We build robot arms and run them in our own packing halls, and we pay for every repair ourselves. We need a complete hollow rotary actuator for the shoulder joint, with its drive electronics inside.

1. Volume is 1,000 a year. We aim to pay about 2,800 euros each.
2. It must move 35 kg at one metre, the link's own weight included: 345 N·m rated, 738 N·m peak, 118.8 deg/s. It also carries the tilting moment of that load, with no other bearing in the arm.
3. The supply is 48 V DC. Rated motor power is 1,000 W.
4. Play at the output may be 0.5 mm at most, measured at one metre.
5. With the power off, it must hold one and a half times the rated torque.
6. At switch-on it must know the output's angle without moving, including whole turns made while it was off.
7. Our links are fixed. The moving link has a 135 mm pilot, sixteen M6 bolts equally spaced on a 122 mm circle, and a 5 mm pin midway between two of them. The fixed link has a 170 mm pilot and twelve M6 bolts equally spaced on 158 mm. All bolts are class 12.9, tightened to 15.3 N·m.
8. Length is 165 mm at most, without our cables' plugs. Mass is 11 kg at most.
9. A clear passage of at least 16 mm must run through the axis for the next joint's cables.
10. The housing must meet IP54, indoors.
11. Control is by CAN bus, with a two-channel stop input that removes the motor's torque.
12. If it needs a battery, our fitters must be able to change it from outside. They must be able to change the electronics with the actuator still in the arm.
13. The maker should be an ordinary drive-technology firm: machining, grinding, sheet metal and assembly in house, with suppliers for castings, forgings, mouldings, printed parts, heat treatment, coatings, windings and circuit boards.

# The design

**What 738 N·m asks of a 170 mm circle**

The load sets the scale: 35 kg × 9.81 × 1 m = 343 N·m, just within the rated 345. The speed of 118.8 deg/s is 19.8 rpm.

Could a motor do this directly? With an air gap at 70 mm radius and 100 mm of length, the peak needs 738 / (2π × 0.07² × 0.1) = 240 kPa of shear at the gap. An air-cooled motor gives a few tens. So I need a reducer.

Even a good two-stage planetary gearbox has about 3 arcmin of backlash, or 0.9 mm at one metre, against 0.5 allowed. I choose a strain wave gear, size 40. Its hat shape leaves the middle open, and its circles of 122 and 158 mm suit the links. With 200 and 202 teeth and the flexspline held, it gives 101:1, so the motor turns at 2,000 rpm.

A ratio of 51 would be quieter on the bearings, but the motor would then need twice the torque and, at the same diameter, twice the 25 mm stack. That takes the joint from 150 to about 175 mm, over the limit.

At 73% efficiency the motor must give 345 / (101 × 0.73) = 4.7 N·m, or 980 W at 2,000 rpm. A frameless motor fits: stator 115 mm outside, rotor 76 mm, air gap 0.5 mm. At 0.18 N·m/A it gives 358 N·m at the output with 27 A, and 743 N·m with 56 A. The phase and power connectors are rated 30 A, 60 A peak.

The output runs in a crossed roller bearing with 38 rollers of 10 mm on a 133 mm circle. The tilting moment puts about 2 × 343 / (19 × 0.0665 × 0.707) = 770 N on the worst roller. Two separate bearings would need axial distance that I don't have. I buy gear and bearing as one unit: the price aim leaves no room to grind races and teeth for 1,000 joints a year.

The link bolts carry the torque by friction. At 12.75 kN each and friction 0.15, the sixteen hold 16 × 12.75 × 0.15 × 61 = 1,870 N·m and the twelve 1,810 N·m. The M4 screws only keep the unit together.

**A hole through everything**

An 18 mm bore runs from end to end. Around it is an aluminium tube, pressed into the output disc, that turns with the output. Around that is the hollow motor shaft in 42CrMo4, bore 29 mm. The next joint's cables lie in the tube, and the tube also brings the output's angle back to the rear.

Length is the tight dimension, so I nest things. The front plate's boss, 82 mm across, reaches 26 mm into the flexspline with the input seal and most of the front bearings. Behind the gear it would add those 26 mm and break the limit. The rear bearing seat has a 59 mm boss inside the rotor's 62 mm bore.

The shaft runs in two 6811 bearings at the front and two 6808 at the rear. The rear pair is clamped and fixes the shaft near the encoders. The front pair floats on a wave washer: 0.9 mm × 300 N/mm = 270 N. The tube's rear end runs in a 6705 inside the shaft, and its 22 mm waist bends to take up small offsets.

The gear centres on two close pilots with 0.01 and 0.03 mm of play, so play lets it sit at most 0.02 mm off the front bearings' bore. The wave generator bolts straight to the shaft, without a coupling. Its own play, the bearings' play and the run-outs come on top, and the total has to be set against the gear maker's limit before release.

**Holding still, and knowing where it is**

A brake on the output would need 518 N·m. With two faces at 60 mm radius and poor friction of 0.28, that is 15 kN of spring force. On the motor shaft, six springs of 52 N do it: 6 × 52 × 0.4 × 2 × 0.036 = 9 N·m. At friction 0.28 this is still 6.3 N·m, or 635 N·m at the output. A pin that drops into a toothed wheel would be cheaper, but it lets the arm fall until a tooth arrives.

The springs push an armature against a lined ring, and a coil pulls it back 0.2 mm. The ring slides on a hub with six blades. Rotor hub and brake hub have keys with 0.1 mm of play a side, so they slide on without fitting. Their nuts clamp them for 19 and 17 N·m, against 10 and 9 N·m, so the play isn't felt.

Two magnet rings lie one inside the other, one on the motor shaft and one on the tube. Both face chips on a single encoder board, across 0.5 mm. One board instead of two serves the price. A battery-backed counter keeps the turns.

The drive board is a ring behind the encoder board. Its six MOSFETs press through a soft pad, squeezed from 1 to 0.75 mm, against a land in the rear cover. It carries the CAN bus and two stop channels. One cuts the gate drivers' supply, the other the gate pulses, and each also opens one side of the brake's supply.

**Metal for a thousand a year**

Housing, front plate, cover and bearing seat are turned from 6061. A die-cast housing would still need its three bores and its faces machined, and 1,000 a year would also have to pay for the die. For the same reason the small holder for the motor plug is sintered from PA12 powder, which needs no mould.

The stator is bonded into the housing and keyed. Between 20 and 100 °C aluminium outgrows the iron by 115 × 11.6×10⁻⁶ × 80 = 0.11 mm on the diameter. I therefore cure the bond at 100 °C, so that the housing squeezes the film whenever it is cooler.

For IP54 there are lip seals at the output and round the tube, O-rings in the outer joints, and a foam gasket round the sockets. The motor, brake, thermistor and encoder leads stay in the fixed body, so none of them twists.

**Putting it together, and getting in again**

Stator first, then front plate and gear, then the shaft with its rotor, guided in from the rear on a mandrel. The rear seat and brake follow. Both shaft nuts are tightened while a holder grips the shaft's six front threads. Only then do the wave generator, the disc with its tube, the output's magnet ring, the boards and the cover go on.

For repairs, the battery is tied to a bracket outside and has its own plug. Six screws free the cover, and two jacking threads push it off its O-ring. The brake, thermistor and encoder plugs are then open to the rear.

**Against the brief**

- Price: not costed; quotes have to be added up against the 2,800 euros before release. The bought gear unit, turned housings, single encoder board and sintered holder serve it.
- Torque: to be tested. 358 and 743 N·m leave 4% and under 1%, and rest on the 73% efficiency.
- Speed and 1,000 W from 48 V: to be tested at full load. The motor needs 980 W. Only 715 W reaches the output, so the gear alone makes 265 W of heat: how long the joint can run like this must first be worked out.
- Tilting moment: to be tested, against the gear maker's rating.
- Play: to be tested.
- Holding: met by calculation, 635 N·m at the lowest friction against 518.
- Angle and turns at switch-on: to be tested. The encoder chips' pin numbers, their reading direction and the turn counter's sense must be checked before boards are ordered.
- Links: met, with pilots of 135 and 170 mm, sixteen holes on 122 mm, a 5 mm pin hole midway between two of them, and twelve holes on 158 mm. Twelve hardened 12 mm washers must come in the box for bolt heads that lie on the aluminium flange; they aren't in the model yet. A bare 10 mm head presses with 12,750 / 44 = 290 MPa, a washer with 12,750 / 79 = 161 MPa, and 6061-T6 yields at about 275. The joint mustn't be loaded before the link bolts are tight: the disc's four M4 screws alone can't hold the rated torque.
- Length: met, about 150 mm over the battery's leads, of 165 allowed.
- Mass: 9.5 kg estimated, to be weighed.
- Passage: met, 18 mm against 16.
- IP54: to be tested. The socket contacts and the sealed battery lie outside the protected housing.
- CAN and stop: planned, to be tested. The model has their sockets, but not yet the processor, gate drivers, capacitors, turn counter and stop relays; the boards must be laid out to show that these fit.
- Service: met for the battery. For the drive board, to be tested; for the encoder board, missed: they come out to the rear once the arm's cables are drawn out of the bore, but the encoders are calibrated against a reference encoder on the finished joint, and a new encoder board needs that again. Before release the fitters must therefore have a portable reference encoder that grips the tube's empty bore from the rear and is held on the cover. Its grip, its hold on the cover and its accuracy have to be worked out, and whether the arm can swing far enough for the calibration has to be tested. The model doesn't have this portable reference encoder. The battery must be unplugged before the cover comes off, so the turn count has to be set again afterwards. New brake linings are a bigger job: the nut behind them is tightened with the shaft held from the front, so the disc and wave generator must come out too. The brake mostly holds and seldom stops, but how many stops the linings last is still to be worked out, and you must tell me whether that repair suits you.
- Maker: met, with two suppliers more than you list: a spring maker for the brake springs and a foam cutter for the gasket. The other metal pieces are machined, ground or bent in house; the holder, boards and coatings come from the suppliers you list.

design.py (build123d, millimetres) builds the pieces and their assembly, and ends with product, the parts list, where each made piece names the folder of its shop programs. Its other words: bodies: what moves as one, the first standing still; joins: how the copies of a body hold; joints: a tree, each at 0 in the pose drawn; stops: copies that meet at the end of a range; couples: gears, screws, belts and cables; springs: their two ends; cables: drawn only; order: each copy with the way it comes from, and how far; show: about six seconds of the product at work; stands: false if it is held, hung or bolted down; mounted: what a wall, door or bench holds; part_of: the larger machine; in_place: wound, tied or threaded where it sits; yearly: how many are made in a year; spec: the ratings, loads, sizes and flows of such a product; drives: what moves each axis; tools: tool points with their payload; unit: two parts of one bought reducer or screw. Part 1 of 3:

FILE: design.py
"""Hollow-shaft robot joint, 170 mm: strain wave gear 101:1, frameless motor, power-off brake, two encoders, servo drive.

Each piece is built about the joint's axis z, with z = 0 on its own front face.
A station is a distance behind the output face. Angles run from +x to +y, and +y points to the floor.
"""
import math
from typing import NamedTuple

from build123d import *


class Turned(NamedTuple):
    """Outside and bore of a round piece, front to rear, as corners (diameter, station, edge): edge > 0 is a chamfer, < 0 a radius."""
    outside: list
    inside: list

    @property
    def front(self):
        return min(corner[1] for corner in self.outside + self.inside)

    @property
    def rear(self):
        return max(corner[1] for corner in self.outside + self.inside)


class Holes(NamedTuple):
    """Like holes from station start to station end; a thread runs from start, and mouth is the chamfer there."""
    at: list
    d: float
    start: float
    end: float
    blind: bool = False
    thread: float = 0
    thread_length: float = 0
    mouth: float = 0


def polar(radius, angle):
    return radius * math.cos(math.radians(angle)), radius * math.sin(math.radians(angle))


def spaced(count, first=0):
    return [first + k * 360 / count for k in range(count)]


def on_circle(d, count, first=0):
    return [polar(d / 2, angle) for angle in spaced(count, first)]


# Fits and edges
BREAK, LEAD = 0.3, 0.5  # broken edge, lead-in chamfer
SLIP, GEAR_PILOT, PILOT, EASY = 0.04, 0.03, 0.06, 0.1  # play on the diameter: hubs, pilots in the gear's ground bores, pilots in the housing, other pilots
BOND, PRESS = 0.06, 0.07  # glue gap and interference, on the diameter
K5, M7, H7 = 0.01, -0.01, 0.02  # bearing journals, tight seats and sliding seats, from nominal
PITCH = {2.5: 0.45, 3: 0.5, 4: 0.7, 6: 1}
CLEAR = {2.5: 2.9, 3: 3.4, 4: 4.5, 6: 6.6}  # ISO 273 medium
COUNTERBORE = {2.5: 5, 3: 6, 4: 8}
CAP_HEAD = {2.5: (4.5, 2), 3: (5.5, 2.5), 4: (7, 3)}  # ISO 4762 head and key
SUNK_HEAD = 8.96  # ISO 10642 M4
DRILL_POINT = 140
CORD, GROOVE_W, GROOVE_DEPTH = 1.5, 2, 1.15  # O-rings, squeezed 23%
KEY_W, KEY_L, KEY_SUNK, KEY_ROOM = 4, 10, 2.5, 1.8  # DIN 6885 A
HUB_KEYWAY_W = KEY_W + 0.2  # the hubs slide over their keys without fitting; nuts then clamp them, so the play is no backlash
DOWEL_D, DOWEL_L, DOWEL_SUNK, DOWEL_PRESS, DOWEL_PLAY = 3, 8, 5, 0.02, 0.1  # ISO 2338; they only clock, the pilots centre

# Outside
DISC_D, RING_D, BARREL_D, BORE = 135, 170, 140, 18
DISC_REAR, SPLINE_LINE, SPLINE_REAR, RING_FRONT, RING_REAR = 7, 18.5, 22.5, 24, 52.6
RIM_REAR, HOUSING_FRONT, FLANGE_REAR, HOUSING_REAR, BARREL_REAR = 56.2, 61.7, 78, 125, 134.5
CROWN_D, LENGTH = 124, 145
OUTPUT_CIRCLE, MOUNT_CIRCLE = 122, 158  # size 40 hat gear: 16 x M6 and 12 x 6.6
OUTPUT_BOLTS, MOUNT_BOLTS = on_circle(OUTPUT_CIRCLE, 16, 11.25), on_circle(MOUNT_CIRCLE, 12)
DISC_SCREWS, OUTPUT_PIN, OUTPUT_PIN_D = on_circle(OUTPUT_CIRCLE, 4), on_circle(OUTPUT_CIRCLE, 1, -67.5), 5
DISC_SCREW_SUNK = 0.6
RELIEF_D, RELIEF_DEPTH, MOUTH_D, MOUTH_DEPTH = 106, 0.3, 25, 10
FLANGE_SCREWS = on_circle(MOUNT_CIRCLE, 6, 15)  # their heads stand on the flange's rear face
SEAL_RECESS, SEAL_RECESS_DEPTH, SEAL_RIBS, SEAL_RIB_W = (137, 143), 0.4, spaced(12, 6), 3.5  # moulded into the output seal's face
ROLL = -5

# Gear unit
PITCH_D, TOOTH, FLEX_BORE, FLEX_WALL, FLEX_FRONT, WAVE = 102, 0.45, 100, 0.5, 9, 1
RIM_BORE, SPLINE_PILOT, SPLINE_PILOT_DEPTH = 136, 106, 2
RIM_PILOT, RIM_PILOT_H, RIM_PILOT_PLAY = 139, 1.5, 0.01  # ground spigot of the flexspline that centres the output bearing
INNER_D, INNER_BORE, INNER_REAR = 132, 106, 51.5
ROLLER_CIRCLE, ROLLER_D, ROLLERS, ROLLER_AT = 133, 10, 38, 43
FLEX_BEARING, FLEX_BEARING_AT, BALLS, BALL_D = (75, FLEX_BORE, 15), 9.5, 23, 8
CAM_WEB, CAM_REAR, CAM_BORE, CAM_HUB_D, CAM_RECESS = 21, 29, 33, 58, 62
OUTPUT_SEAL, OUTPUT_SEAL_AT = (INNER_D, 146, 7), RING_FRONT + 0.5  # DIN 3760: shaft, outside, width
SPLINE_SCREWS, SPLINE_SCREW_AT = on_circle(OUTPUT_CIRCLE, 4, 45), 11.5
DISC_ORING, FLANGE_ORING, COVER_ORING = 109, 142, 124.5  # bores
FLANGE_DOWEL, FLANGE_DOWEL_D, FLANGE_DOWEL_L, FLANGE_DOWEL_AT = on_circle(MOUNT_CIRCLE, 1, 105), 4, 20, 49.2
RATIO = 101

# Shaft line; bearings are bore, outside, width
FRONT_BEARING, REAR_BEARING, TUBE_BEARING = (55, 72, 9), (40, 52, 7), (25, 32, 4)  # 6811, 6808, 6705
INPUT_SEAL, SHAFT_SEAL, TUBE_SEAL = (50, 62, 7), (25, 32, 4), (22, 28, 4)  # DIN 3760
SHAFT_FRONT, SHAFT_REAR, SHAFT_BORE, COLLAR_D = 26, 125, 29, 60
BOSS_FRONT, BOSS_D, INPUT_SEAL_AT, WASHER_AT, FRONT_BEARING_AT = 30, 82, 31.5, 38.5, 40
WASHER, WASHER_T, WASHER_WAVES, WASHER_FREE = (64, 71), 0.6, 6, 2.4  # 300 N/mm: 270 N of preload as fitted
PAIR_GAP, SPACER_PLAY = 1.5, 0.6  # spacers between the bearings of a pair, ground to make up the pair's width; one keeps the other near the axis
COLLAR_FRONT, COLLAR_REAR = FRONT_BEARING_AT + 2 * FRONT_BEARING[2] + PAIR_GAP, 64
ROTOR_SEAT_D, ROTOR_KEY_AT, SPACER_AT, REAR_BEARING_AT = 42, 73, 81, 85.5
NUT_AT, NUT_D, NUT_THREAD, NUT_SLOT_W, NUT_SLOT_DEPTH = REAR_BEARING_AT + 2 * REAR_BEARING[2] + PAIR_GAP, 47.5, 39, 5, 1.5
BRAKE_SEAT_D, BRAKE_HUB_AT, BRAKE_KEY_AT, END_THREAD, FINE_PITCH = 37, 107, 112.5, 36, 1
RING_SHOULDER = 44  # touches the rear bearings' inner rings only
CAM_SCREWS = on_circle(41, 6)
TUBE_FRONT, TUBE_END_D, TUBE_SHOULDER, TUBE_FLOAT, HUB_D, HUB_REAR = 12, TUBE_SEAL[0], 27, 1, 30, 23
TUBE_WAIST, TUBE_LAND, TUBE_CONE, TUBE_PLAY = 22, 7, 8, 0.05  # hard anodising leaves 0.02 of the play

# Motor
STATOR_D, STATOR_BORE, SLOT_D, SLOTS, TOOTH_W, STACK_FRONT, STACK, END_TURN = 115, 77, 106, 24, 5.5, 66, 25, 5
STACK_REAR = STACK_FRONT + STACK
WINDING_FRONT, WINDING_REAR = STACK_FRONT - END_TURN, STACK_REAR + END_TURN
STATOR_KEY_W, STATOR_KEY_SUNK, STATOR_KEY_ROOM, STATOR_KEY_ANGLE = 3, 1.2, 2, 30  # DIN 6885 B, behind a tooth
THERMISTOR_D, THERMISTOR_L, THERMISTOR_R, THERMISTOR_ANGLE, THERMISTOR_POTTING = 3, 10, 49.5, 142.5, 5  # in a slot, between two coils
THERMISTOR_PLACE, THERMISTOR_AT = polar(THERMISTOR_R, THERMISTOR_ANGLE), STACK_REAR - THERMISTOR_L
ROTOR_D, YOKE_D, ROTOR_BORE, POLES = 76, 70, 62, 20
PLATE_FRONT, PLATE_SPIGOT, PLATE_POCKET, PLATE_REAR = 54.2, 112, 107, 65
SEAT_D, SEAT_FRONT, SEAT_REAR, SEAT_BOSS_D, SEAT_CIRCLE = 127, 98, 103, 59, 121
SEAT_SCREWS, SEAT_DOWEL = on_circle(SEAT_CIRCLE, 6), on_circle(SEAT_CIRCLE, 1, 90)
SHIELD_D, SHIELD_BORE, SHIELD_T, SHIELD_SCREWS = 113, 62, 0.5, on_circle(72, 3, 90)

# Brake
BRAKE_D, BRAKE_BORE, BRAKE_FACE, BRAKE_CIRCLE = 96, 49, 114, 87
COIL_BORE, COIL_D, COIL_DEPTH, COIL_LEAD_ANGLE, COIL_LEAD_AT, LEAD_HOLE = 58, 78, 8, 45, 109.5, 4
AIR_GAP, ARMATURE_T, LINING_T, FRICTION_T, COUNTER_T = 0.2, 2.8, 0.75, 1.5, 3
ARMATURE_AT = BRAKE_FACE + AIR_GAP
LINING_AT = ARMATURE_AT + ARMATURE_T
FRICTION_AT = LINING_AT + LINING_T
COUNTER_AT = FRICTION_AT + FRICTION_T + LINING_T
LINING_D, LINING_BORE, FRICTION_BORE, COUNTER_D, COUNTER_BORE, LUG_BORE, LUG_W, LUG_PLAY = 79, 65, 52, 100, 63, 81, 24, 0.5
LUGS, LUG_HOLE_TURN, COUNTER_FLAT = spaced(3, 90), 8, 47.5
BLADES, BLADE_D, BLADE_ROOT, BLADE_W, BLADE_SLOT, BLADE_PLAY, CORNER_R = 6, 60, 47, 8, 3.5, 0.1, 1.6
SPRINGS, SPRING_D, SPRING_WIRE, SPRING_POCKET, SPRING_FITTED, SPRING_FREE = on_circle(BRAKE_CIRCLE, 6), 6, 1, 6.5, 9.2, 12.7
BODY_SCREWS, BODY_SCREW_SUNK = on_circle(BRAKE_CIRCLE, 3, 15), 0.2
BRAKE_DOWEL, BRAKE_DOWEL_L = on_circle(BRAKE_CIRCLE, 1, LUGS[0]), 16  # two dowels in line clock seat, brake body, counterplate and board carrier
COUNTER_SCREWS, CARRIER_SCREWS = (on_circle(BRAKE_CIRCLE, 3, LUGS[0] + side * LUG_HOLE_TURN) for side in (-1, 1))
HEAD_ROOM = 3.2  # counterbore of an M3 cap screw

# Encoders and boards
MOTOR_RING, OUTPUT_RING, MAGNET_AT, MAGNET_T = (50, 65), (29, 45), 127.5, 1.5
MOTOR_POLE, MOTOR_PAIRS, MOTOR_TRACK_GAP, MOTOR_CHIP_W = 1.5, 64, 3.6, 5  # iC-MU150
OUTPUT_POLE, OUTPUT_PAIRS, OUTPUT_TRACK_GAP, OUTPUT_CHIP_W = 2, 32, 4, 7  # iC-MU200
MOTOR_TRACK_R, OUTPUT_TRACK_R = MOTOR_POLE * MOTOR_PAIRS / math.pi, OUTPUT_POLE * OUTPUT_PAIRS / math.pi  # master tracks; the nonius tracks lie inside them
CHIP_T, CHIP_GAP, BOARD_T = 0.9, 0.5, 1.6
ENCODER_AT = MAGNET_AT + MAGNET_T + CHIP_GAP + CHIP_T
MOTOR_CHIP, OUTPUT_CHIP = (0, MOTOR_TRACK_GAP / 2 - MOTOR_TRACK_R), (0, OUTPUT_TRACK_R - OUTPUT_TRACK_GAP / 2)
OUTPUT_HUB_D, OUTPUT_HUB_REAR, SET_SCREW_AT, SET_SCREWS, FLAT_DEPTH, FLAT_L = 27, 134.4, 131.7, (0, 90), 0.5, 6
OUTPUT_COLLAR_BORE, OUTPUT_COLLAR_H = TUBE_BEARING[0] + 0.2, 0.5  # the output hub's collar meets the 6705's inner ring only
CARRIER_AT, CARRIER_BORE, CARRIER_TOP_D, CARRIER_RECESS, CARRIER_SLOT = COUNTER_AT + COUNTER_T, 71, 94, 79, 36
BOARD_CIRCLE, BOARD_HOLE = 86, 3.2
CARRIER_SLOTS, EARS, POSTS = spaced(3, 30), spaced(3, 18), on_circle(BOARD_CIRCLE, 6)
EAR_SCREWS = [polar(BOARD_CIRCLE / 2, angle) for angle in EARS]
ENCODER_D, ENCODER_BORE, EAR_W = 77, 28, 9
DRIVE_AT, DRIVE_D, DRIVE_BORE, DRIVE_FLAT = 135, 117, 25, 43
DRIVE_REAR = DRIVE_AT + BOARD_T
LINK_SIZE, LINK_PLUG_OUT, LINK_WIRE = (3.3, 11, 1.8), 1.2, 2  # JST SUR, ten poles, side entry
LINK_ANGLE, LINK_ENCODER, LINK_DRIVE = 210, (32, -7.5), (43, 7.5)  # the sockets, along and across that slot of the carrier
LINK_NOTCH_AT, LINK_NOTCH_W, NOTCH_R = 51, 18, 2  # the cable comes round the edge of the drive board to its rear face
FET_SIZE, PHASE_X, FET_Y = (5, 6, 0.75), (-11, 0, 11), (-40.5, -30.5)  # high side, low side
PAD_SIZE, PAD_SQUEEZED = (30, 18, 1), 0.75  # soft, insulating gap filler
PHASE_PLUG, PHASE_PLACE, PHASE_PITCH, PHASE_WIRE, PHASE_SOCKET_H, PHASE_PLUG_H = (20.5, 8.3), (0, -52.7), 6.5, 3.4, 12, 15  # MR60
PHASE_NOSE, PHASE_CAP, PHASE_WAIST_H, PHASE_WAIST_DEPTH, PHASE_WALL, PHASE_EXIT_Y = 7, 5, 4, 1.2, 0.8, -51
PHASE_SHORT = 0.5  # the plug stops short of home, so that the board lies on its posts
PHASE_PLUG_AT = DRIVE_AT - PHASE_SOCKET_H - PHASE_SHORT - PHASE_PLUG_H
HOLDER_D, HOLDER_W, HOLDER_FOOT, HOLDER_FORK_W, HOLDER_PRONG, HOLDER_SCREWS = 119, 43, 3.5, 27, 1, [(-17.5, -51.5), (17.5, -51.5)]
HOLDER_FLOAT, HOLDER_END_PLAY = 0.5, 0.2  # of the plug, a side
PH_PITCH, PH_W, PH_H, PH_PLUG_H, PH_TAIL = 2, 4.5, 6, 8, 1.6  # JST PH
BRAKE_SOCKET, SENSOR_SOCKET, LEAD_NOTCH_W = (52.5, 12.5), (-52.5, 12.5), 5  # on the rear face; each looks at a notch in the board's edge, on y = 0
SENSOR_HOLE_R, SENSOR_HOLE_D = 53, 8  # passes the thermistor's plug
SENSOR_HOLE = [polar(SENSOR_HOLE_R, THERMISTOR_ANGLE)]
SOCKET_ROW = 25.5
SOCKETS = {"battery": (-39, 2), "inputs": (-24.5, 6), "stop": (-8, 4), "CAN in": (5.5, 3), "CAN out": (18, 3)}  # x, poles
POWER_X, POWER_SIZE, POWER_PITCH, BULLET_HOLE = 35, (15.6, 8.2, 12), 7.2, 3.7  # XT60

# Rear cover and bracket
COVER_FRONT, COVER_BORE, COVER_WALL, COVER_CIRCLE, COVER_ORING_AT = 119.5, 119, 2.5, 133, 122
COVER_SCREWS, COVER_DOWEL, COVER_SCREW_AT = on_circle(COVER_CIRCLE, 6), on_circle(COVER_CIRCLE, 1, 270), 131.5
JACKING_HOLES = on_circle(COVER_CIRCLE, 2, 30)  # two M3 screws push the cover off its O-ring
LEDGE_Y, PLINTH_AT, PLINTH_HALF, POCKET_R, WINDOW_GAP = 46.5, 138.7, 17, 4.5, 1
LAND_Y, LAND_AT = -25, DRIVE_REAR + FET_SIZE[2] + PAD_SQUEEZED  # the plinth's raised end, over the MOSFETs
STEP_Y, STEP_AT = PLINTH_HALF + COVER_WALL, PLINTH_AT + COVER_WALL  # lays the plugs free for the fingers
GASKET_SIZE, GASKET_T, GASKET_CORNER = (93, 14.6), 3, 3  # foam, squeezed 30%
BRACKET_SCREWS, EARTH_HOLES = [(-20, 60.5), (20, 60.5)], [(-41, 50.5), (41, 50.5)]
BRACKET_W, BRACKET_T, BRACKET_R, BRACKET_BACK, BRACKET_TOE = 50, 1.5, 1.5, 49, 65.5
CELL_D, CELL_L, TIE_W, TIE_T, TIE_SLOT, CABLE_TIE_X = 10.2, 28, 2.5, 0.9, (4, 2), 18
CELL_Y, CELL_Z = BRACKET_BACK + BRACKET_T + CELL_D / 2, BRACKET_T + CELL_D / 2


def tapped(at, size, start, length):
    """Blind threads; a negative length runs toward the front."""
    return Holes(at, size - PITCH[size], start, start + length + math.copysign(2 * PITCH[size], length), True, size, abs(length))


def tapped_through(at, size, start, end):
    return Holes(at, size - PITCH[size], start, end, False, size, abs(end - start))


def sunk_mouth(sunk):
    """Countersink that puts an ISO 10642 M4 head so far below the face."""
    return (SUNK_HEAD - CLEAR[4]) / 2 + sunk


def ph_length(poles):
    return (poles - 1) * PH_PITCH + 3.9


# Features
UP = (Align.CENTER, Align.CENTER, Align.MIN)


def half_section(shape):
    corners = [(d / 2, station - shape.front, *edge) for d, station, *edge in shape.outside + shape.inside[::-1]]
    with BuildSketch(Plane.XZ) as section:
        Polygon(*[corner[:2] for corner in corners], align=None)
        for r, z, edge in (corner for corner in corners if len(corner) == 3):
            vertex = section.vertices().sort_by_distance((r, z))[0]
            chamfer(vertex, edge) if edge > 0 else fillet(vertex, -edge)
    return section.sketch


def ring_section(bore, outside, z, width):
    with BuildSketch(Plane.XZ) as section:
        with Locations((bore / 2, z)):
            Rectangle((outside - bore) / 2, width, align=Align.MIN)
    return section.sketch


def face_groove(oring, z):
    """Section of an O-ring groove whose front lies at z."""
    return ring_section(oring + CORD - GROOVE_W, oring + CORD + GROOVE_W, z, GROOVE_DEPTH)


def drilled(front, *patterns):
    """What the holes take out of a piece whose front face is at that station."""
    solids = []
    for holes in patterns:
        depth, r, top = abs(holes.end - holes.start), holes.d / 2, (holes.thread or holes.d) / 2
        wall = [(top + holes.mouth, 0), (top, holes.mouth)]
        if 0 < holes.thread_length < depth:
            wall += [(top, holes.thread_length), (r, holes.thread_length)]
        wall += [(wall[-1][0], depth), (0, depth + holes.blind * r / math.tan(math.radians(DRILL_POINT / 2)))]
        way = math.copysign(1, holes.end - holes.start)
        with BuildPart() as hole:
            with BuildSketch(Plane.XZ):
                Polygon(*[(x, way * z) for x, z in dict.fromkeys([(0, 0), *wall])], align=None)
            revolve(axis=Axis.Z)
        solids += [Pos(x, y, holes.start - front) * hole.part for x, y in holes.at]
    return solids


def plain_turned(shape):
    with BuildPart() as piece:
        revolve(half_section(shape), Axis.Z)
    return piece.part


# Output disc
DISC = Turned(
    [(DISC_D, 0, LEAD), (DISC_D, DISC_REAR, BREAK), (SPLINE_PILOT - GEAR_PILOT, DISC_REAR), (SPLINE_PILOT - GEAR_PILOT, DISC_REAR + 1.5, BREAK),
     (HUB_D, DISC_REAR + 1.5, -2), (HUB_D, HUB_REAR, LEAD)],
    [(RELIEF_D + 2 * RELIEF_DEPTH, 0), (RELIEF_D - 2 * RELIEF_DEPTH, RELIEF_DEPTH), (MOUTH_D, RELIEF_DEPTH, -1.5), (MOUTH_D, MOUTH_DEPTH, -1.5),
     (BORE, MOUTH_DEPTH, -1.5), (BORE, TUBE_FRONT), (TUBE_END_D, TUBE_FRONT), (TUBE_END_D, HUB_REAR, LEAD)])
DISC_BOLT_HOLES = Holes(OUTPUT_BOLTS, CLEAR[6], 0, DISC_REAR, mouth=0.4)
DISC_SCREW_HOLES = Holes(DISC_SCREWS, CLEAR[4], 0, DISC_REAR, mouth=sunk_mouth(DISC_SCREW_SUNK))
DISC_PIN_HOLE = Holes(OUTPUT_PIN, OUTPUT_PIN_D, 0, DISC_REAR, mouth=0.4)


def make_output_disc():
    with BuildPart() as disc:
        revolve(half_section(DISC), Axis.Z)
        revolve(face_groove(DISC_ORING, DISC_REAR - GROOVE_DEPTH), Axis.Z, mode=Mode.SUBTRACT)
        add(drilled(DISC.front, DISC_BOLT_HOLES, DISC_SCREW_HOLES, DISC_PIN_HOLE), mode=Mode.SUBTRACT)
    return disc.part


# Output tube: carries the next joint's cables, and the output's angle back to the encoder; only the disc locates it along the axis
# A lip seal runs on its front land and one bearing steadies the rear one; the waist gives, so 0.07 of offset loads that bearing with 90 N.
TUBE_JOURNAL, TUBE_STEP = TUBE_BEARING[0] - TUBE_PLAY, SHAFT_REAR + TUBE_FLOAT
TUBE = Turned(
    [(TUBE_END_D + PRESS, TUBE_FRONT + 0.1, LEAD), (TUBE_END_D + PRESS, HUB_REAR), (TUBE_SHOULDER, HUB_REAR, BREAK), (TUBE_SHOULDER, SHAFT_FRONT - TUBE_FLOAT),
     (TUBE_JOURNAL, SHAFT_FRONT - TUBE_FLOAT), (TUBE_JOURNAL, SHAFT_FRONT + TUBE_LAND), (TUBE_WAIST, SHAFT_FRONT + TUBE_LAND + TUBE_CONE),
     (TUBE_WAIST, SHAFT_REAR - TUBE_LAND - TUBE_CONE), (TUBE_JOURNAL, SHAFT_REAR - TUBE_LAND),
     (TUBE_JOURNAL, TUBE_STEP, BREAK), (TUBE_END_D - SLIP, TUBE_STEP), (TUBE_END_D - SLIP, LENGTH, LEAD)],
    [(BORE, TUBE_FRONT + 0.1), (BORE, LENGTH, -1)])


def make_output_tube():
    with BuildPart() as tube:
        revolve(half_section(TUBE), Axis.Z)
        for angle in SET_SCREWS:
            with Locations(Rot(Z=angle) * Pos(TUBE_END_D / 2 - FLAT_DEPTH, 0, SET_SCREW_AT - TUBE.front)):
                Box(FLAT_L, TUBE_END_D, FLAT_L, align=(Align.MIN, Align.CENTER, Align.CENTER), mode=Mode.SUBTRACT)
    return tube.part


# Front plate: its boss reaches into the flexspline with the input seal and the front bearings
PLATE = Turned(
    [(BOSS_D, BOSS_FRONT, 3), (BOSS_D, PLATE_FRONT, -3), (RIM_BORE - GEAR_PILOT, PLATE_FRONT, LEAD), (RIM_BORE - GEAR_PILOT, RIM_REAR), (RING_D, RIM_REAR, LEAD),
     (RING_D, HOUSING_FRONT, BREAK), (PLATE_SPIGOT - PILOT, HOUSING_FRONT), (PLATE_SPIGOT - PILOT, PLATE_REAR, LEAD)],
    [(INPUT_SEAL[0] + 4, BOSS_FRONT), (INPUT_SEAL[0] + 4, INPUT_SEAL_AT), (INPUT_SEAL[1], INPUT_SEAL_AT), (INPUT_SEAL[1], WASHER_AT, LEAD),
     (FRONT_BEARING[1] + H7, WASHER_AT), (FRONT_BEARING[1] + H7, COLLAR_FRONT, 1), (PLATE_POCKET, COLLAR_FRONT, -1), (PLATE_POCKET, PLATE_REAR, BREAK)])
PLATE_BOLT_HOLES = Holes(MOUNT_BOLTS, CLEAR[6], HOUSING_FRONT, RIM_REAR)
PLATE_SCREW_HOLES = Holes(FLANGE_SCREWS, CLEAR[4], HOUSING_FRONT, RIM_REAR)
PLATE_DOWEL_HOLE = Holes(FLANGE_DOWEL, FLANGE_DOWEL_D + DOWEL_PLAY, HOUSING_FRONT, RIM_REAR, mouth=BREAK)


def make_front_plate():
    with BuildPart() as plate:
        revolve(half_section(PLATE), Axis.Z)
        revolve(face_groove(FLANGE_ORING, RIM_REAR - PLATE.front), Axis.Z, mode=Mode.SUBTRACT)
        add(drilled(PLATE.front, PLATE_BOLT_HOLES, PLATE_SCREW_HOLES, PLATE_DOWEL_HOLE), mode=Mode.SUBTRACT)
    return plate.part


# Housing
HOUSING = Turned(
    [(RING_D, HOUSING_FRONT, LEAD), (RING_D, FLANGE_REAR, BREAK), (BARREL_D, FLANGE_REAR, -1), (BARREL_D, HOUSING_REAR)],
    [(PLATE_SPIGOT, HOUSING_FRONT, LEAD), (PLATE_SPIGOT, STACK_FRONT), (STATOR_D + BOND, STACK_FRONT), (STATOR_D + BOND, SEAT_FRONT, LEAD),
     (SEAT_D, SEAT_FRONT), (SEAT_D, HOUSING_REAR - 1.5), (SEAT_D + 1, HOUSING_REAR)])  # bores
HOUSING_BOLT_HOLES = Holes(MOUNT_BOLTS, CLEAR[6], HOUSING_FRONT, FLANGE_REAR)
HOUSING_SCREW_HOLES = Holes(FLANGE_SCREWS, CLEAR[4], HOUSING_FRONT, FLANGE_REAR)
HOUSING_FRONT_DOWEL = Holes(FLANGE_DOWEL, FLANGE_DOWEL_D - DOWEL_PRESS, HOUSING_FRONT, FLANGE_DOWEL_AT + FLANGE_DOWEL_L + 1, True, mouth=BREAK)
HOUSING_SEAT_THREADS = tapped(SEAT_SCREWS, 3, SEAT_FRONT, -5.8)
HOUSING_COVER_THREADS = tapped(COVER_SCREWS, 2.5, HOUSING_REAR, -6.5)
HOUSING_SEAT_DOWEL = Holes(SEAT_DOWEL, DOWEL_D - DOWEL_PRESS, SEAT_FRONT, SEAT_FRONT - DOWEL_SUNK - 1, True)
HOUSING_COVER_DOWEL = Holes(COVER_DOWEL, DOWEL_D - DOWEL_PRESS, HOUSING_REAR, HOUSING_REAR - DOWEL_SUNK - 1, True)


def make_housing():
    with BuildPart() as housing:
        revolve(half_section(HOUSING), Axis.Z)
        revolve(face_groove(FLANGE_ORING, 0), Axis.Z, mode=Mode.SUBTRACT)
        add(drilled(HOUSING.front, HOUSING_BOLT_HOLES, HOUSING_SCREW_HOLES, HOUSING_FRONT_DOWEL), mode=Mode.SUBTRACT)
        add(drilled(HOUSING.front, HOUSING_SEAT_THREADS, HOUSING_COVER_THREADS, HOUSING_SEAT_DOWEL, HOUSING_COVER_DOWEL), mode=Mode.SUBTRACT)
        with BuildSketch():  # keyway for the stator
            Rectangle(STATOR_D / 2 + STATOR_KEY_ROOM, STATOR_KEY_W + SLIP, rotation=STATOR_KEY_ANGLE, align=(Align.MIN, Align.CENTER))
        extrude(amount=SEAT_FRONT - HOUSING.front, mode=Mode.SUBTRACT)
    return housing.part


# Motor shaft
RELIEF_W, RELIEF_UNDER = 2, 1.6  # DIN 76 thread reliefs
JOURNAL_END, NUT_THREAD_END, BRAKE_SEAT_END = NUT_AT - 0.5, BRAKE_HUB_AT - 0.5, COUNTER_AT - 1.5
SHAFT = Turned(
    [(INPUT_SEAL[0] - SLIP / 2, SHAFT_FRONT, 1), (INPUT_SEAL[0] - SLIP / 2, WASHER_AT + 0.5), (FRONT_BEARING[0] + K5, WASHER_AT + 0.5, LEAD),
     (FRONT_BEARING[0] + K5, COLLAR_FRONT), (COLLAR_D, COLLAR_FRONT, BREAK), (COLLAR_D, COLLAR_REAR, BREAK), (ROTOR_SEAT_D - EASY, COLLAR_REAR),
     (ROTOR_SEAT_D - EASY, SPACER_AT - 1.5), (REAR_BEARING[0] + K5, SPACER_AT - 0.5), (REAR_BEARING[0] + K5, JOURNAL_END - LEAD),
     (NUT_THREAD, JOURNAL_END), (NUT_THREAD, NUT_THREAD_END - 1), (BRAKE_SEAT_D - EASY, NUT_THREAD_END), (BRAKE_SEAT_D - EASY, BRAKE_SEAT_END - LEAD),
     (END_THREAD, BRAKE_SEAT_END), (END_THREAD, SHAFT_REAR, 0.7)],
    [(SHAFT_SEAL[1], SHAFT_FRONT, LEAD), (SHAFT_SEAL[1], SHAFT_FRONT + SHAFT_SEAL[2]), (SHAFT_BORE, SHAFT_FRONT + SHAFT_SEAL[2]),
     (SHAFT_BORE, SHAFT_REAR - TUBE_BEARING[2]), (TUBE_BEARING[1] + M7, SHAFT_REAR - TUBE_BEARING[2]), (TUBE_BEARING[1] + M7, SHAFT_REAR, BREAK)])
SHAFT_THREADS = [(NUT_THREAD, JOURNAL_END, NUT_THREAD_END), (END_THREAD, BRAKE_SEAT_END, SHAFT_REAR)]  # size, start of the relief, end
SHAFT_KEYWAYS = [(ROTOR_SEAT_D, ROTOR_KEY_AT), (BRAKE_SEAT_D, BRAKE_KEY_AT)]
SHAFT_CAM_THREADS = tapped(CAM_SCREWS, 4, SHAFT_FRONT, 8.5)


def make_motor_shaft():
    with BuildPart() as shaft:
        revolve(half_section(SHAFT), Axis.Z)
        for size, start, _ in SHAFT_THREADS:
            revolve(ring_section(size - RELIEF_UNDER, COLLAR_D, start - SHAFT.front, RELIEF_W), Axis.Z, mode=Mode.SUBTRACT)
        for seat, station in SHAFT_KEYWAYS:
            with BuildSketch(Plane.YZ.offset(seat / 2 - KEY_SUNK)):
                with Locations((0, station - SHAFT.front)):
                    SlotOverall(KEY_L, KEY_W, rotation=90)
            extrude(amount=KEY_W, mode=Mode.SUBTRACT)
        add(drilled(SHAFT.front, SHAFT_CAM_THREADS), mode=Mode.SUBTRACT)
    return shaft.part


def hub_keyway(bore):
    with BuildSketch() as keyway:
        Rectangle(bore / 2 + KEY_ROOM, HUB_KEYWAY_W, align=(Align.MIN, Align.CENTER))
    return keyway.sketch


# Rotor hub, spacer and lock nut
ROTOR_HUB = Turned(
    [(YOKE_D - 3, COLLAR_REAR, BREAK), (YOKE_D - 3, STACK_FRONT), (ROTOR_BORE - BOND, STACK_FRONT), (ROTOR_BORE - BOND, SPACER_AT, LEAD)],
    [(ROTOR_SEAT_D, COLLAR_REAR, LEAD), (ROTOR_SEAT_D, SPACER_AT, LEAD)])
SPACER = Turned(
    [(RING_SHOULDER + 4, SPACER_AT, BREAK), (RING_SHOULDER + 4, SPACER_AT + 2, BREAK), (RING_SHOULDER, SPACER_AT + 2), (RING_SHOULDER, REAR_BEARING_AT)],
    [(REAR_BEARING[0] + 0.1, SPACER_AT, BREAK), (REAR_BEARING[0] + 0.1, REAR_BEARING_AT, BREAK)])
NUT = Turned(
    [(RING_SHOULDER, NUT_AT), (RING_SHOULDER, NUT_AT + 1), (NUT_D, NUT_AT + 1, BREAK), (NUT_D, BRAKE_HUB_AT, BREAK)],
    [(NUT_THREAD, NUT_AT), (NUT_THREAD, BRAKE_HUB_AT)])


def make_rotor_hub():
    with BuildPart() as hub:
        revolve(half_section(ROTOR_HUB), Axis.Z)
        extrude(hub_keyway(ROTOR_SEAT_D), ROTOR_HUB.rear - ROTOR_HUB.front, mode=Mode.SUBTRACT)
    return hub.part


def make_rotor_spacer():
    return plain_turned(SPACER)


def spacer_rings(bore, outside, _):
    """The inner and the outer spacer of a bearing pair; they part over the bearings' sunk seals."""
    middle = (bore + outside) / 2
    return [Turned([(large, 0), (large, PAIR_GAP)], [(small, 0), (small, PAIR_GAP)])
            for small, large in ((bore + EASY, middle - SPACER_PLAY / 2), (middle + SPACER_PLAY / 2, outside - EASY))]


FRONT_INNER_SPACER, FRONT_OUTER_SPACER = spacer_rings(*FRONT_BEARING)
REAR_INNER_SPACER, REAR_OUTER_SPACER = spacer_rings(*REAR_BEARING)


def make_front_inner_spacer():
    return plain_turned(FRONT_INNER_SPACER)


def make_front_outer_spacer():
    return plain_turned(FRONT_OUTER_SPACER)


def make_rear_inner_spacer():
    return plain_turned(REAR_INNER_SPACER)


def make_rear_outer_spacer():
    return plain_turned(REAR_OUTER_SPACER)


def make_lock_nut():
    with BuildPart() as nut:
        revolve(half_section(NUT), Axis.Z)
        with BuildSketch(Plane.XY.offset(NUT.rear - NUT.front)):  # face slots for a castle socket
            Rectangle(2 * NUT_D, NUT_SLOT_W)
            Rectangle(NUT_SLOT_W, 2 * NUT_D)
        extrude(amount=-NUT_SLOT_DEPTH, mode=Mode.SUBTRACT)
    return nut.part


# Rear bearing seat and magnetic shield
SEAT = Turned(
    [(SEAT_BOSS_D, REAR_BEARING_AT - 2, 1), (SEAT_BOSS_D, SEAT_FRONT, -1), (SEAT_D - PILOT, SEAT_FRONT, LEAD), (SEAT_D - PILOT, SEAT_REAR, BREAK)],
    [(BRAKE_BORE, REAR_BEARING_AT - 2), (BRAKE_BORE, REAR_BEARING_AT), (REAR_BEARING[1] + H7, REAR_BEARING_AT), (REAR_BEARING[1] + H7, SEAT_REAR, LEAD)])
SEAT_SCREW_HOLES = Holes(SEAT_SCREWS, CLEAR[3], SEAT_REAR, SEAT_FRONT)
SEAT_DOWEL_HOLE = Holes(SEAT_DOWEL, DOWEL_D + DOWEL_PLAY, SEAT_FRONT, SEAT_REAR, mouth=BREAK)
SEAT_BODY_HOLES = Holes(BODY_SCREWS, CLEAR[4], SEAT_FRONT, SEAT_REAR, mouth=sunk_mouth(BODY_SCREW_SUNK))
SEAT_SHIELD_THREADS = tapped_through(SHIELD_SCREWS, 3, SEAT_REAR, SEAT_FRONT)
SEAT_SENSOR_HOLE = Holes(SENSOR_HOLE, SENSOR_HOLE_D, SEAT_REAR, SEAT_FRONT, mouth=BREAK)
SEAT_BRAKE_DOWEL = Holes(BRAKE_DOWEL, DOWEL_D - DOWEL_PRESS, SEAT_REAR, SEAT_FRONT, mouth=BREAK)
SEAT_HOLDER_THREADS = tapped_through(HOLDER_SCREWS, 3, SEAT_REAR, SEAT_FRONT)
PHASE_WINDOW = (PHASE_PLUG[0] + 2, PHASE_PLUG[1] + 2)  # the seat slides over the stator's plug


def make_bearing_seat():
    with BuildPart() as seat:
        revolve(half_section(SEAT), Axis.Z)
        with BuildSketch(Plane.XY.offset(SEAT_FRONT - SEAT.front)):
            with Locations(PHASE_PLACE):
                SlotOverall(*PHASE_WINDOW)
        extrude(amount=SEAT_REAR - SEAT_FRONT, mode=Mode.SUBTRACT)
        add(drilled(SEAT.front, SEAT_SCREW_HOLES, SEAT_DOWEL_HOLE, SEAT_BODY_HOLES, SEAT_SHIELD_THREADS, SEAT_SENSOR_HOLE), mode=Mode.SUBTRACT)
        add(drilled(SEAT.front, SEAT_BRAKE_DOWEL, SEAT_HOLDER_THREADS), mode=Mode.SUBTRACT)
    return seat.part


def make_magnetic_shield():
    with BuildPart() as shield:
        with BuildSketch():
            Circle(SHIELD_D / 2)
            Circle(SHIELD_BORE / 2, mode=Mode.SUBTRACT)
            with Locations(*SHIELD_SCREWS):
                Circle(CLEAR[3] / 2, mode=Mode.SUBTRACT)
            for (x, y), width in (PHASE_PLACE, 24), (SENSOR_HOLE[0], 10):  # notches for the leads
                with PolarLocations(SHIELD_D / 2, 1, math.degrees(math.atan2(y, x))):
                    RectangleRounded(19, width, 3, mode=Mode.SUBTRACT)
        extrude(amount=SHIELD_T)
    return shield.part


# Plug holder: its fork lies in the phase plug's waist, takes the push and pull of the drive board, and lets the plug find its socket
def fork_mouth(grow):
    """The phase plug's outline, so much larger a side, and open toward the axis."""
    length, width = (size + 2 * grow for size in PHASE_PLUG)
    with BuildSketch() as mouth:
        with Locations(PHASE_PLACE):
            SlotOverall(length, width)
            Rectangle(length, width, align=(Align.CENTER, Align.MIN))
    return mouth.sketch


def make_plug_holder():
    waist = PHASE_PLUG_AT + PHASE_CAP - SEAT_REAR
    height = waist + PHASE_WAIST_H - HOLDER_END_PLAY
    with BuildPart() as holder:
        for width, edge, top in (HOLDER_W, -COUNTER_FLAT, HOLDER_FOOT), (HOLDER_FORK_W, PHASE_PLACE[1] + HOLDER_PRONG, height):
            with BuildSketch():
                Circle(HOLDER_D / 2)
                with Locations((0, edge)):
                    Rectangle(width, HOLDER_D, align=(Align.CENTER, Align.MAX), mode=Mode.INTERSECT)
            extrude(amount=top)
        extrude(fork_mouth(HOLDER_FLOAT), waist + HOLDER_END_PLAY, mode=Mode.SUBTRACT)
        extrude(fork_mouth(HOLDER_FLOAT - PHASE_WAIST_DEPTH), height, mode=Mode.SUBTRACT)
        with Locations(*HOLDER_SCREWS):
            Hole(CLEAR[3] / 2)
    return holder.part


# Brake body: a pot magnet whose spigot clamps the rear bearings' outer rings
BODY = Turned(
    [(REAR_BEARING[1] - EASY, NUT_AT, BREAK), (REAR_BEARING[1] - EASY, SEAT_REAR), (BRAKE_D - EASY, SEAT_REAR, BREAK), (BRAKE_D - EASY, BRAKE_FACE, LEAD)],
    [(BRAKE_BORE, NUT_AT), (BRAKE_BORE, BRAKE_FACE, BREAK)])
BODY_SPRING_POCKETS = Holes(SPRINGS, SPRING_POCKET, BRAKE_FACE, ARMATURE_AT - SPRING_FITTED)
BODY_SEAT_THREADS = tapped_through(BODY_SCREWS, 4, BRAKE_FACE, SEAT_REAR)
BODY_COUNTER_THREADS = tapped_through(COUNTER_SCREWS, 3, BRAKE_FACE, SEAT_REAR)
BODY_DOWEL_HOLE = Holes(BRAKE_DOWEL, DOWEL_D + DOWEL_PLAY, BRAKE_FACE, SEAT_REAR, mouth=BREAK)


def make_brake_body():
    with BuildPart() as body:
        revolve(half_section(BODY), Axis.Z)
        revolve(ring_section(COIL_BORE, COIL_D, BRAKE_FACE - COIL_DEPTH - BODY.front, COIL_DEPTH), Axis.Z, mode=Mode.SUBTRACT)
        add(drilled(BODY.front, BODY_SPRING_POCKETS, BODY_SEAT_THREADS, BODY_COUNTER_THREADS, BODY_DOWEL_HOLE), mode=Mode.SUBTRACT)
        with BuildSketch(Plane((*polar(BRAKE_D / 2, COIL_LEAD_ANGLE), COIL_LEAD_AT - BODY.front), z_dir=(*polar(-1, COIL_LEAD_ANGLE), 0))):
            Circle(LEAD_HOLE / 2)
        extrude(amount=(BRAKE_D - COIL_D) / 2 + 1, mode=Mode.SUBTRACT)
    return body.part


def make_brake_spring():
    with BuildPart() as spring:
        revolve(ring_section(SPRING_D - 2 * SPRING_WIRE, SPRING_D, 0, SPRING_FITTED), Axis.Z)
    return spring.part


def make_armature():
    with BuildPart() as armature:
        with BuildSketch() as outline:
            Circle(BRAKE_D / 2)
            with PolarLocations(BRAKE_D / 2, len(LUGS), LUGS[0]):  # notches that key it to the lugs
                Rectangle(BRAKE_D / 2, LUG_W + LUG_PLAY, mode=Mode.SUBTRACT)
            Circle(LUG_BORE / 2 - 0.5)
            Circle(BRAKE_BORE / 2, mode=Mode.SUBTRACT)
            fillet(outline.vertices().filter_by(lambda v: math.hypot(v.X, v.Y) > BRAKE_CIRCLE / 2), 1)
        extrude(amount=ARMATURE_T)
    return armature.part


def make_friction_ring():
    """Carries a lining on each face; the two are ground to thickness once they are bonded."""
    with BuildPart() as ring:
        with BuildSketch():
            Circle(LINING_D / 2)
            Circle(FRICTION_BORE / 2, mode=Mode.SUBTRACT)
            for angle in spaced(BLADES)[:BLADES // 2]:
                RectangleRounded(BLADE_D + 2 * CORNER_R, BLADE_W + BLADE_PLAY, CORNER_R, rotation=angle, mode=Mode.SUBTRACT)
        extrude(amount=FRICTION_T)
    return ring.part


def make_brake_lining():
    with BuildPart() as lining:
        revolve(ring_section(LINING_BORE, LINING_D, 0, LINING_T), Axis.Z)
    return lining.part


# Brake hub with six forked blades
BLADE_FRONT = LINING_AT + 0.5
BRAKE_HUB = Turned(
    [(BLADE_ROOT - 1, BRAKE_HUB_AT, LEAD), (BLADE_ROOT - 1, BLADE_FRONT), (BLADE_D, BLADE_FRONT), (BLADE_D, COUNTER_AT, BREAK)],
    [(BRAKE_SEAT_D, BRAKE_HUB_AT, LEAD), (BRAKE_SEAT_D, COUNTER_AT, BREAK)])


def blade_outline(reach=BLADE_D + 1):
    with BuildSketch() as star:
        Circle(BLADE_ROOT / 2)
        for angle in spaced(BLADES)[:BLADES // 2]:
            Rectangle(reach, BLADE_W, rotation=angle)
        fillet(star.vertices().filter_by(lambda v: math.hypot(v.X, v.Y) < BLADE_ROOT / 2 + 1), CORNER_R)
        with PolarLocations(reach / 2, BLADES):
            SlotOverall(reach - BLADE_ROOT - 2, BLADE_SLOT, mode=Mode.SUBTRACT)
    return star.sketch


def make_brake_hub():
    with BuildPart() as hub:
        revolve(half_section(BRAKE_HUB), Axis.Z)
        extrude(blade_outline(), COUNTER_AT - BRAKE_HUB_AT, mode=Mode.INTERSECT)
        extrude(hub_keyway(BRAKE_SEAT_D), COUNTER_AT - BRAKE_HUB_AT, mode=Mode.SUBTRACT)
    return hub.part


# Counterplate: three lugs stand on the brake body, set the air gap, and centre on its rim
COUNTER = Turned(
    [(COUNTER_D, BRAKE_FACE - 2, BREAK), (COUNTER_D, CARRIER_AT, 1.2), (CARRIER_BORE - EASY, CARRIER_AT), (CARRIER_BORE - EASY, CARRIER_AT + 1.5, BREAK)],
    [(BRAKE_D, BRAKE_FACE - 2, BREAK), (BRAKE_D, BRAKE_FACE), (LUG_BORE, BRAKE_FACE), (LUG_BORE, COUNTER_AT), (COUNTER_BORE, COUNTER_AT, BREAK),
     (COUNTER_BORE, CARRIER_AT + 1.5, BREAK)])
COUNTER_SCREW_HOLES = Holes(COUNTER_SCREWS, CLEAR[3], CARRIER_AT, BRAKE_FACE)
COUNTER_COUNTERBORES = Holes(COUNTER_SCREWS, COUNTERBORE[3], CARRIER_AT, CARRIER_AT - HEAD_ROOM)
COUNTER_THREADS = tapped_through(CARRIER_SCREWS, 3, CARRIER_AT, BRAKE_FACE)
COUNTER_DOWEL_HOLE = Holes(BRAKE_DOWEL, DOWEL_D - DOWEL_PRESS, CARRIER_AT, BRAKE_FACE, mouth=BREAK)


def make_counterplate():
    with BuildPart() as plate:
        revolve(half_section(COUNTER), Axis.Z)
        with BuildSketch():
            Circle(COUNTER_D)
            with PolarLocations(COUNTER_D / 2, len(LUGS), LUGS[0]):
                Rectangle(COUNTER_D / 2, LUG_W, mode=Mode.SUBTRACT)
        extrude(amount=COUNTER_AT - COUNTER.front, mode=Mode.SUBTRACT)
        with Locations((0, -COUNTER_FLAT)):  # flat beside the motor plug
            Box(COUNTER_D, COUNTER_D, COUNTER_D, align=(Align.CENTER, Align.MAX, Align.CENTER), mode=Mode.SUBTRACT)
        add(drilled(COUNTER.front, COUNTER_SCREW_HOLES, COUNTER_THREADS, COUNTER_DOWEL_HOLE), mode=Mode.SUBTRACT)
        add(drilled(COUNTER.front, COUNTER_COUNTERBORES), mode=Mode.SUBTRACT)
    return plate.part


# Encoder hubs: the motor's is also the nut behind the brake hub; the output's lies against the tube's step, which sets its chip's gap
# The rings' run-out is calibrated out against a reference encoder on the finished joint.
MAGNET_PILOT_END = MAGNET_AT + MAGNET_T - 0.2
MOTOR_HUB = Turned(
    [(BLADE_ROOT - 1, COUNTER_AT), (BLADE_ROOT - 1, COUNTER_AT + 0.8), (COUNTER_BORE - 5, COUNTER_AT + 0.8, BREAK), (COUNTER_BORE - 5, MAGNET_AT - 2),
     (MOTOR_RING[1], MAGNET_AT - 2, BREAK), (MOTOR_RING[1], MAGNET_AT), (MOTOR_RING[0] - BOND, MAGNET_AT), (MOTOR_RING[0] - BOND, MAGNET_PILOT_END, BREAK)],
    [(END_THREAD, COUNTER_AT), (END_THREAD, SHAFT_REAR), (OUTPUT_RING[1] + 2, SHAFT_REAR), (OUTPUT_RING[1] + 2, MAGNET_PILOT_END, BREAK)])
MOTOR_HUB_SPANNER_HOLES = Holes(on_circle(40.5, 2, 90), 2.5, SHAFT_REAR, COUNTER_AT)
OUTPUT_COLLAR_AT = TUBE_STEP - OUTPUT_COLLAR_H  # it keeps the tube's bearing in the shaft
OUTPUT_HUB = Turned(
    [(OUTPUT_HUB_D, OUTPUT_COLLAR_AT), (OUTPUT_HUB_D, TUBE_STEP), (OUTPUT_RING[1], TUBE_STEP, BREAK), (OUTPUT_RING[1], MAGNET_AT),
     (OUTPUT_RING[0] - BOND, MAGNET_AT), (OUTPUT_RING[0] - BOND, MAGNET_PILOT_END, BREAK), (OUTPUT_HUB_D, MAGNET_PILOT_END), (OUTPUT_HUB_D, OUTPUT_HUB_REAR, BREAK)],
    [(OUTPUT_COLLAR_BORE, OUTPUT_COLLAR_AT), (OUTPUT_COLLAR_BORE, TUBE_STEP), (TUBE_END_D, TUBE_STEP, BREAK), (TUBE_END_D, OUTPUT_HUB_REAR, BREAK)])


def make_motor_encoder_hub():
    with BuildPart() as hub:
        revolve(half_section(MOTOR_HUB), Axis.Z)
        add(drilled(MOTOR_HUB.front, MOTOR_HUB_SPANNER_HOLES), mode=Mode.SUBTRACT)
    return hub.part


def make_output_encoder_hub():
    with BuildPart() as hub:
        revolve(half_section(OUTPUT_HUB), Axis.Z)
        for angle in SET_SCREWS:
            with BuildSketch(Plane((0, 0, SET_SCREW_AT - OUTPUT_HUB.front), z_dir=(*polar(1, angle), 0))):
                Circle(3 / 2)  # M3
            extrude(amount=OUTPUT_HUB_D, mode=Mode.SUBTRACT)
    return hub.part


# Board carrier: the encoder board lies on its ledge, the drive board on its six posts
CARRIER = Turned(
    [(BRAKE_D, CARRIER_AT, BREAK), (BRAKE_D, ENCODER_AT), (CARRIER_TOP_D, ENCODER_AT), (CARRIER_TOP_D, DRIVE_AT, BREAK)],
    [(CARRIER_BORE, CARRIER_AT, BREAK), (CARRIER_BORE, ENCODER_AT, BREAK), (CARRIER_RECESS, ENCODER_AT), (CARRIER_RECESS, DRIVE_AT, BREAK)])
CARRIER_SCREW_HOLES = Holes(CARRIER_SCREWS, CLEAR[3], ENCODER_AT, CARRIER_AT)

CARRIER_COUNTERBORES = Holes(CARRIER_SCREWS, COUNTERBORE[3], ENCODER_AT, ENCODER_AT - HEAD_ROOM)
CARRIER_EAR_THREADS = tapped_through(EAR_SCREWS, 3, ENCODER_AT, CARRIER_AT)
CARRIER_POST_THREADS = tapped(POSTS, 3, DRIVE_AT, -7.5)
CARRIER_DOWEL_HOLE = Holes(BRAKE_DOWEL, DOWEL_D + DOWEL_PLAY, ENCODER_AT, CARRIER_AT)


def make_board_carrier():
    with BuildPart() as carrier:
        revolve(half_section(CARRIER), Axis.Z)
        with BuildSketch(Plane.XY.offset(ENCODER_AT - CARRIER.front)):
            for angle in CARRIER_SLOTS:
                Rectangle(2 * BRAKE_D, CARRIER_SLOT, rotation=angle)
        extrude(amount=DRIVE_AT - ENCODER_AT, mode=Mode.SUBTRACT)
        add(drilled(CARRIER.front, CARRIER_SCREW_HOLES, CARRIER_EAR_THREADS, CARRIER_POST_THREADS, CARRIER_DOWEL_HOLE), mode=Mode.SUBTRACT)
        add(drilled(CARRIER.front, CARRIER_COUNTERBORES), mode=Mode.SUBTRACT)
    return carrier.part


def make_encoder_board():
    with BuildPart() as board:
        with BuildSketch() as outline:
            Circle(ENCODER_D / 2)
            with PolarLocations(ENCODER_D / 2, len(EARS), EARS[0]):
                SlotCenterToCenter(BOARD_CIRCLE - ENCODER_D, EAR_W)
            fillet(outline.vertices().filter_by(lambda v: math.hypot(v.X, v.Y) < ENCODER_D / 2 + 1 and abs(v.Y) > 1), 1)
            Circle(ENCODER_BORE / 2, mode=Mode.SUBTRACT)
            with Locations(*EAR_SCREWS):
                Circle(BOARD_HOLE / 2, mode=Mode.SUBTRACT)
        extrude(amount=BOARD_T)
    return board.part


def flatted_circle(d, flat, radius):
    """A circle cut off at y = flat, with rounded corners."""
    with BuildSketch() as outline:
        Circle(d / 2)
        with Locations((0, flat)):
            Rectangle(d, d, align=(Align.CENTER, Align.MIN), mode=Mode.SUBTRACT)
        fillet(outline.vertices().group_by(Axis.Y)[-1], radius)
    return outline.sketch


def make_drive_board():
    with BuildPart() as board:
        with BuildSketch():
            add(flatted_circle(DRIVE_D, DRIVE_FLAT, POCKET_R))
            Circle(DRIVE_BORE / 2, mode=Mode.SUBTRACT)
            with PolarLocations(DRIVE_D / 2, 2):  # notches for the brake's and the thermistor's leads
                SlotCenterToCenter(DRIVE_D - 2 * BRAKE_SOCKET[0], LEAD_NOTCH_W, mode=Mode.SUBTRACT)
            with PolarLocations(DRIVE_D / 2, 1, LINK_ANGLE):
                RectangleRounded(DRIVE_D - 2 * LINK_NOTCH_AT, LINK_NOTCH_W, NOTCH_R, mode=Mode.SUBTRACT)
            with Locations(*POSTS):
                Circle(BOARD_HOLE / 2, mode=Mode.SUBTRACT)
            for place, pitch, poles in ((POWER_X, SOCKET_ROW), POWER_PITCH, 2), (PHASE_PLACE, PHASE_PITCH, 3):
                with Locations(place), GridLocations(pitch, 0, poles, 1):
                    Circle(BULLET_HOLE / 2, mode=Mode.SUBTRACT)
        extrude(amount=BOARD_T)
    return board.part


# Rear cover: a plinth inside takes the MOSFETs' heat and squeezes the socket gasket; a ledge outside holds the cell
TUBE_SEAL_AT = LENGTH - TUBE_SEAL[2]
COVER = Turned(
    [(SEAT_D - EASY, COVER_FRONT, LEAD), (SEAT_D - EASY, HOUSING_REAR), (BARREL_D, HOUSING_REAR), (BARREL_D, BARREL_REAR, BREAK), (CROWN_D, BARREL_REAR), (CROWN_D, LENGTH, 1)],
    [(COVER_BORE, COVER_FRONT, LEAD), (COVER_BORE, BARREL_REAR - COVER_WALL), (TUBE_END_D + 2, BARREL_REAR - COVER_WALL), (TUBE_END_D + 2, TUBE_SEAL_AT),
     (TUBE_SEAL[1], TUBE_SEAL_AT), (TUBE_SEAL[1], LENGTH, LEAD)])
COVER_GROOVE_D = SEAT_D - 2 * GROOVE_DEPTH
COVER_SCREW_HOLES = Holes(COVER_SCREWS, CLEAR[2.5], BARREL_REAR, HOUSING_REAR)
COVER_COUNTERBORES = Holes(COVER_SCREWS, COUNTERBORE[2.5], BARREL_REAR, COVER_SCREW_AT)
COVER_DOWEL_HOLE = Holes(COVER_DOWEL, DOWEL_D + DOWEL_PLAY, HOUSING_REAR, HOUSING_REAR + 4, True)
COVER_THREADS = tapped(BRACKET_SCREWS + EARTH_HOLES, 3, BARREL_REAR, -6.5)
COVER_JACKING_THREADS = tapped_through(JACKING_HOLES, 3, BARREL_REAR, HOUSING_REAR)
SOCKET_OUTLINES = [(x, ph_length(poles), PH_W) for x, poles in SOCKETS.values()] + [(POWER_X, *POWER_SIZE[:2])]


def board_room(radius=POCKET_R):
    return flatted_circle(COVER_BORE, LEDGE_Y - COVER_WALL, radius)


def room_beside_land(radius=POCKET_R):
    with BuildSketch() as room:
        add(board_room(radius))
        with Locations((0, LAND_Y)):
            Rectangle(BARREL_D, BARREL_D, align=(Align.CENTER, Align.MAX), mode=Mode.SUBTRACT)
        fillet(room.vertices().group_by(Axis.Y)[0], radius)
    return room.sketch


def part_pockets():
    with BuildSketch() as pockets:
        Circle(COVER_BORE / 2)
        Rectangle(2 * PLINTH_HALF, 2 * COVER_BORE, mode=Mode.SUBTRACT)
        with Locations((0, PLINTH_HALF)):
            Rectangle(2 * COVER_BORE, COVER_BORE, align=(Align.CENTER, Align.MIN), mode=Mode.SUBTRACT)
        fillet(pockets.vertices().filter_by(lambda v: abs(v.Y) > 1), POCKET_R)
        with Locations(PHASE_PLACE):  # over the phase socket's pins
            SlotCenterToCenter(2 * PHASE_PITCH, 11)
    return pockets.sketch


def socket_windows():
    with BuildSketch() as windows:
        for x, length, width in SOCKET_OUTLINES:
            with Locations((x, SOCKET_ROW)):
                RectangleRounded(length + 2 * WINDOW_GAP, width + 2 * WINDOW_GAP, CORNER_R)
    return windows.sketch


COVER_HEAD_RELIEFS = Holes([(x, y) for x, y in POSTS if y > PLINTH_HALF], COUNTERBORE[4], PLINTH_AT, PLINTH_AT + 1)


def make_rear_cover():
    with BuildPart() as cover:
        revolve(half_section(COVER), Axis.Z)
        revolve(ring_section(COVER_GROOVE_D, BARREL_D, COVER_ORING_AT - GROOVE_W / 2 - COVER.front, GROOVE_W), Axis.Z, mode=Mode.SUBTRACT)
        extrude(board_room(), LAND_AT - COVER.front, mode=Mode.SUBTRACT)
        extrude(room_beside_land(), PLINTH_AT - COVER.front, mode=Mode.SUBTRACT)
        extrude(part_pockets(), LENGTH - COVER_WALL - COVER.front, mode=Mode.SUBTRACT)
        extrude(socket_windows(), LENGTH - COVER.front, mode=Mode.SUBTRACT)
        with Locations((0, LEDGE_Y, BARREL_REAR - COVER.front), (0, STEP_Y, STEP_AT - COVER.front)):
            Box(BARREL_D, BARREL_D, BARREL_D, align=(Align.CENTER, Align.MIN, Align.MIN), mode=Mode.SUBTRACT)
        add(drilled(COVER.front, COVER_SCREW_HOLES, COVER_DOWEL_HOLE, COVER_THREADS, COVER_JACKING_THREADS, COVER_HEAD_RELIEFS), mode=Mode.SUBTRACT)
        add(drilled(COVER.front, COVER_COUNTERBORES), mode=Mode.SUBTRACT)
    return cover.part


def make_socket_gasket():
    with BuildPart() as gasket:
        with BuildSketch():
            RectangleRounded(*GASKET_SIZE, GASKET_CORNER)
            for x, length, width in SOCKET_OUTLINES:
                with Locations((x, 0)):
                    Rectangle(length, width, mode=Mode.SUBTRACT)
        extrude(amount=GASKET_T)
    return gasket.part


BRACKET_H, TIE_SLOT_Z = BRACKET_T + CELL_D, 6.7  # the cell's tie goes over the top; the slots take the ties of the robot's cables
TIE_WINDOW_Y, TIE_WINDOW_Z, BRACKET_CORNER = CELL_Y + CELL_D / 2, 5, 2
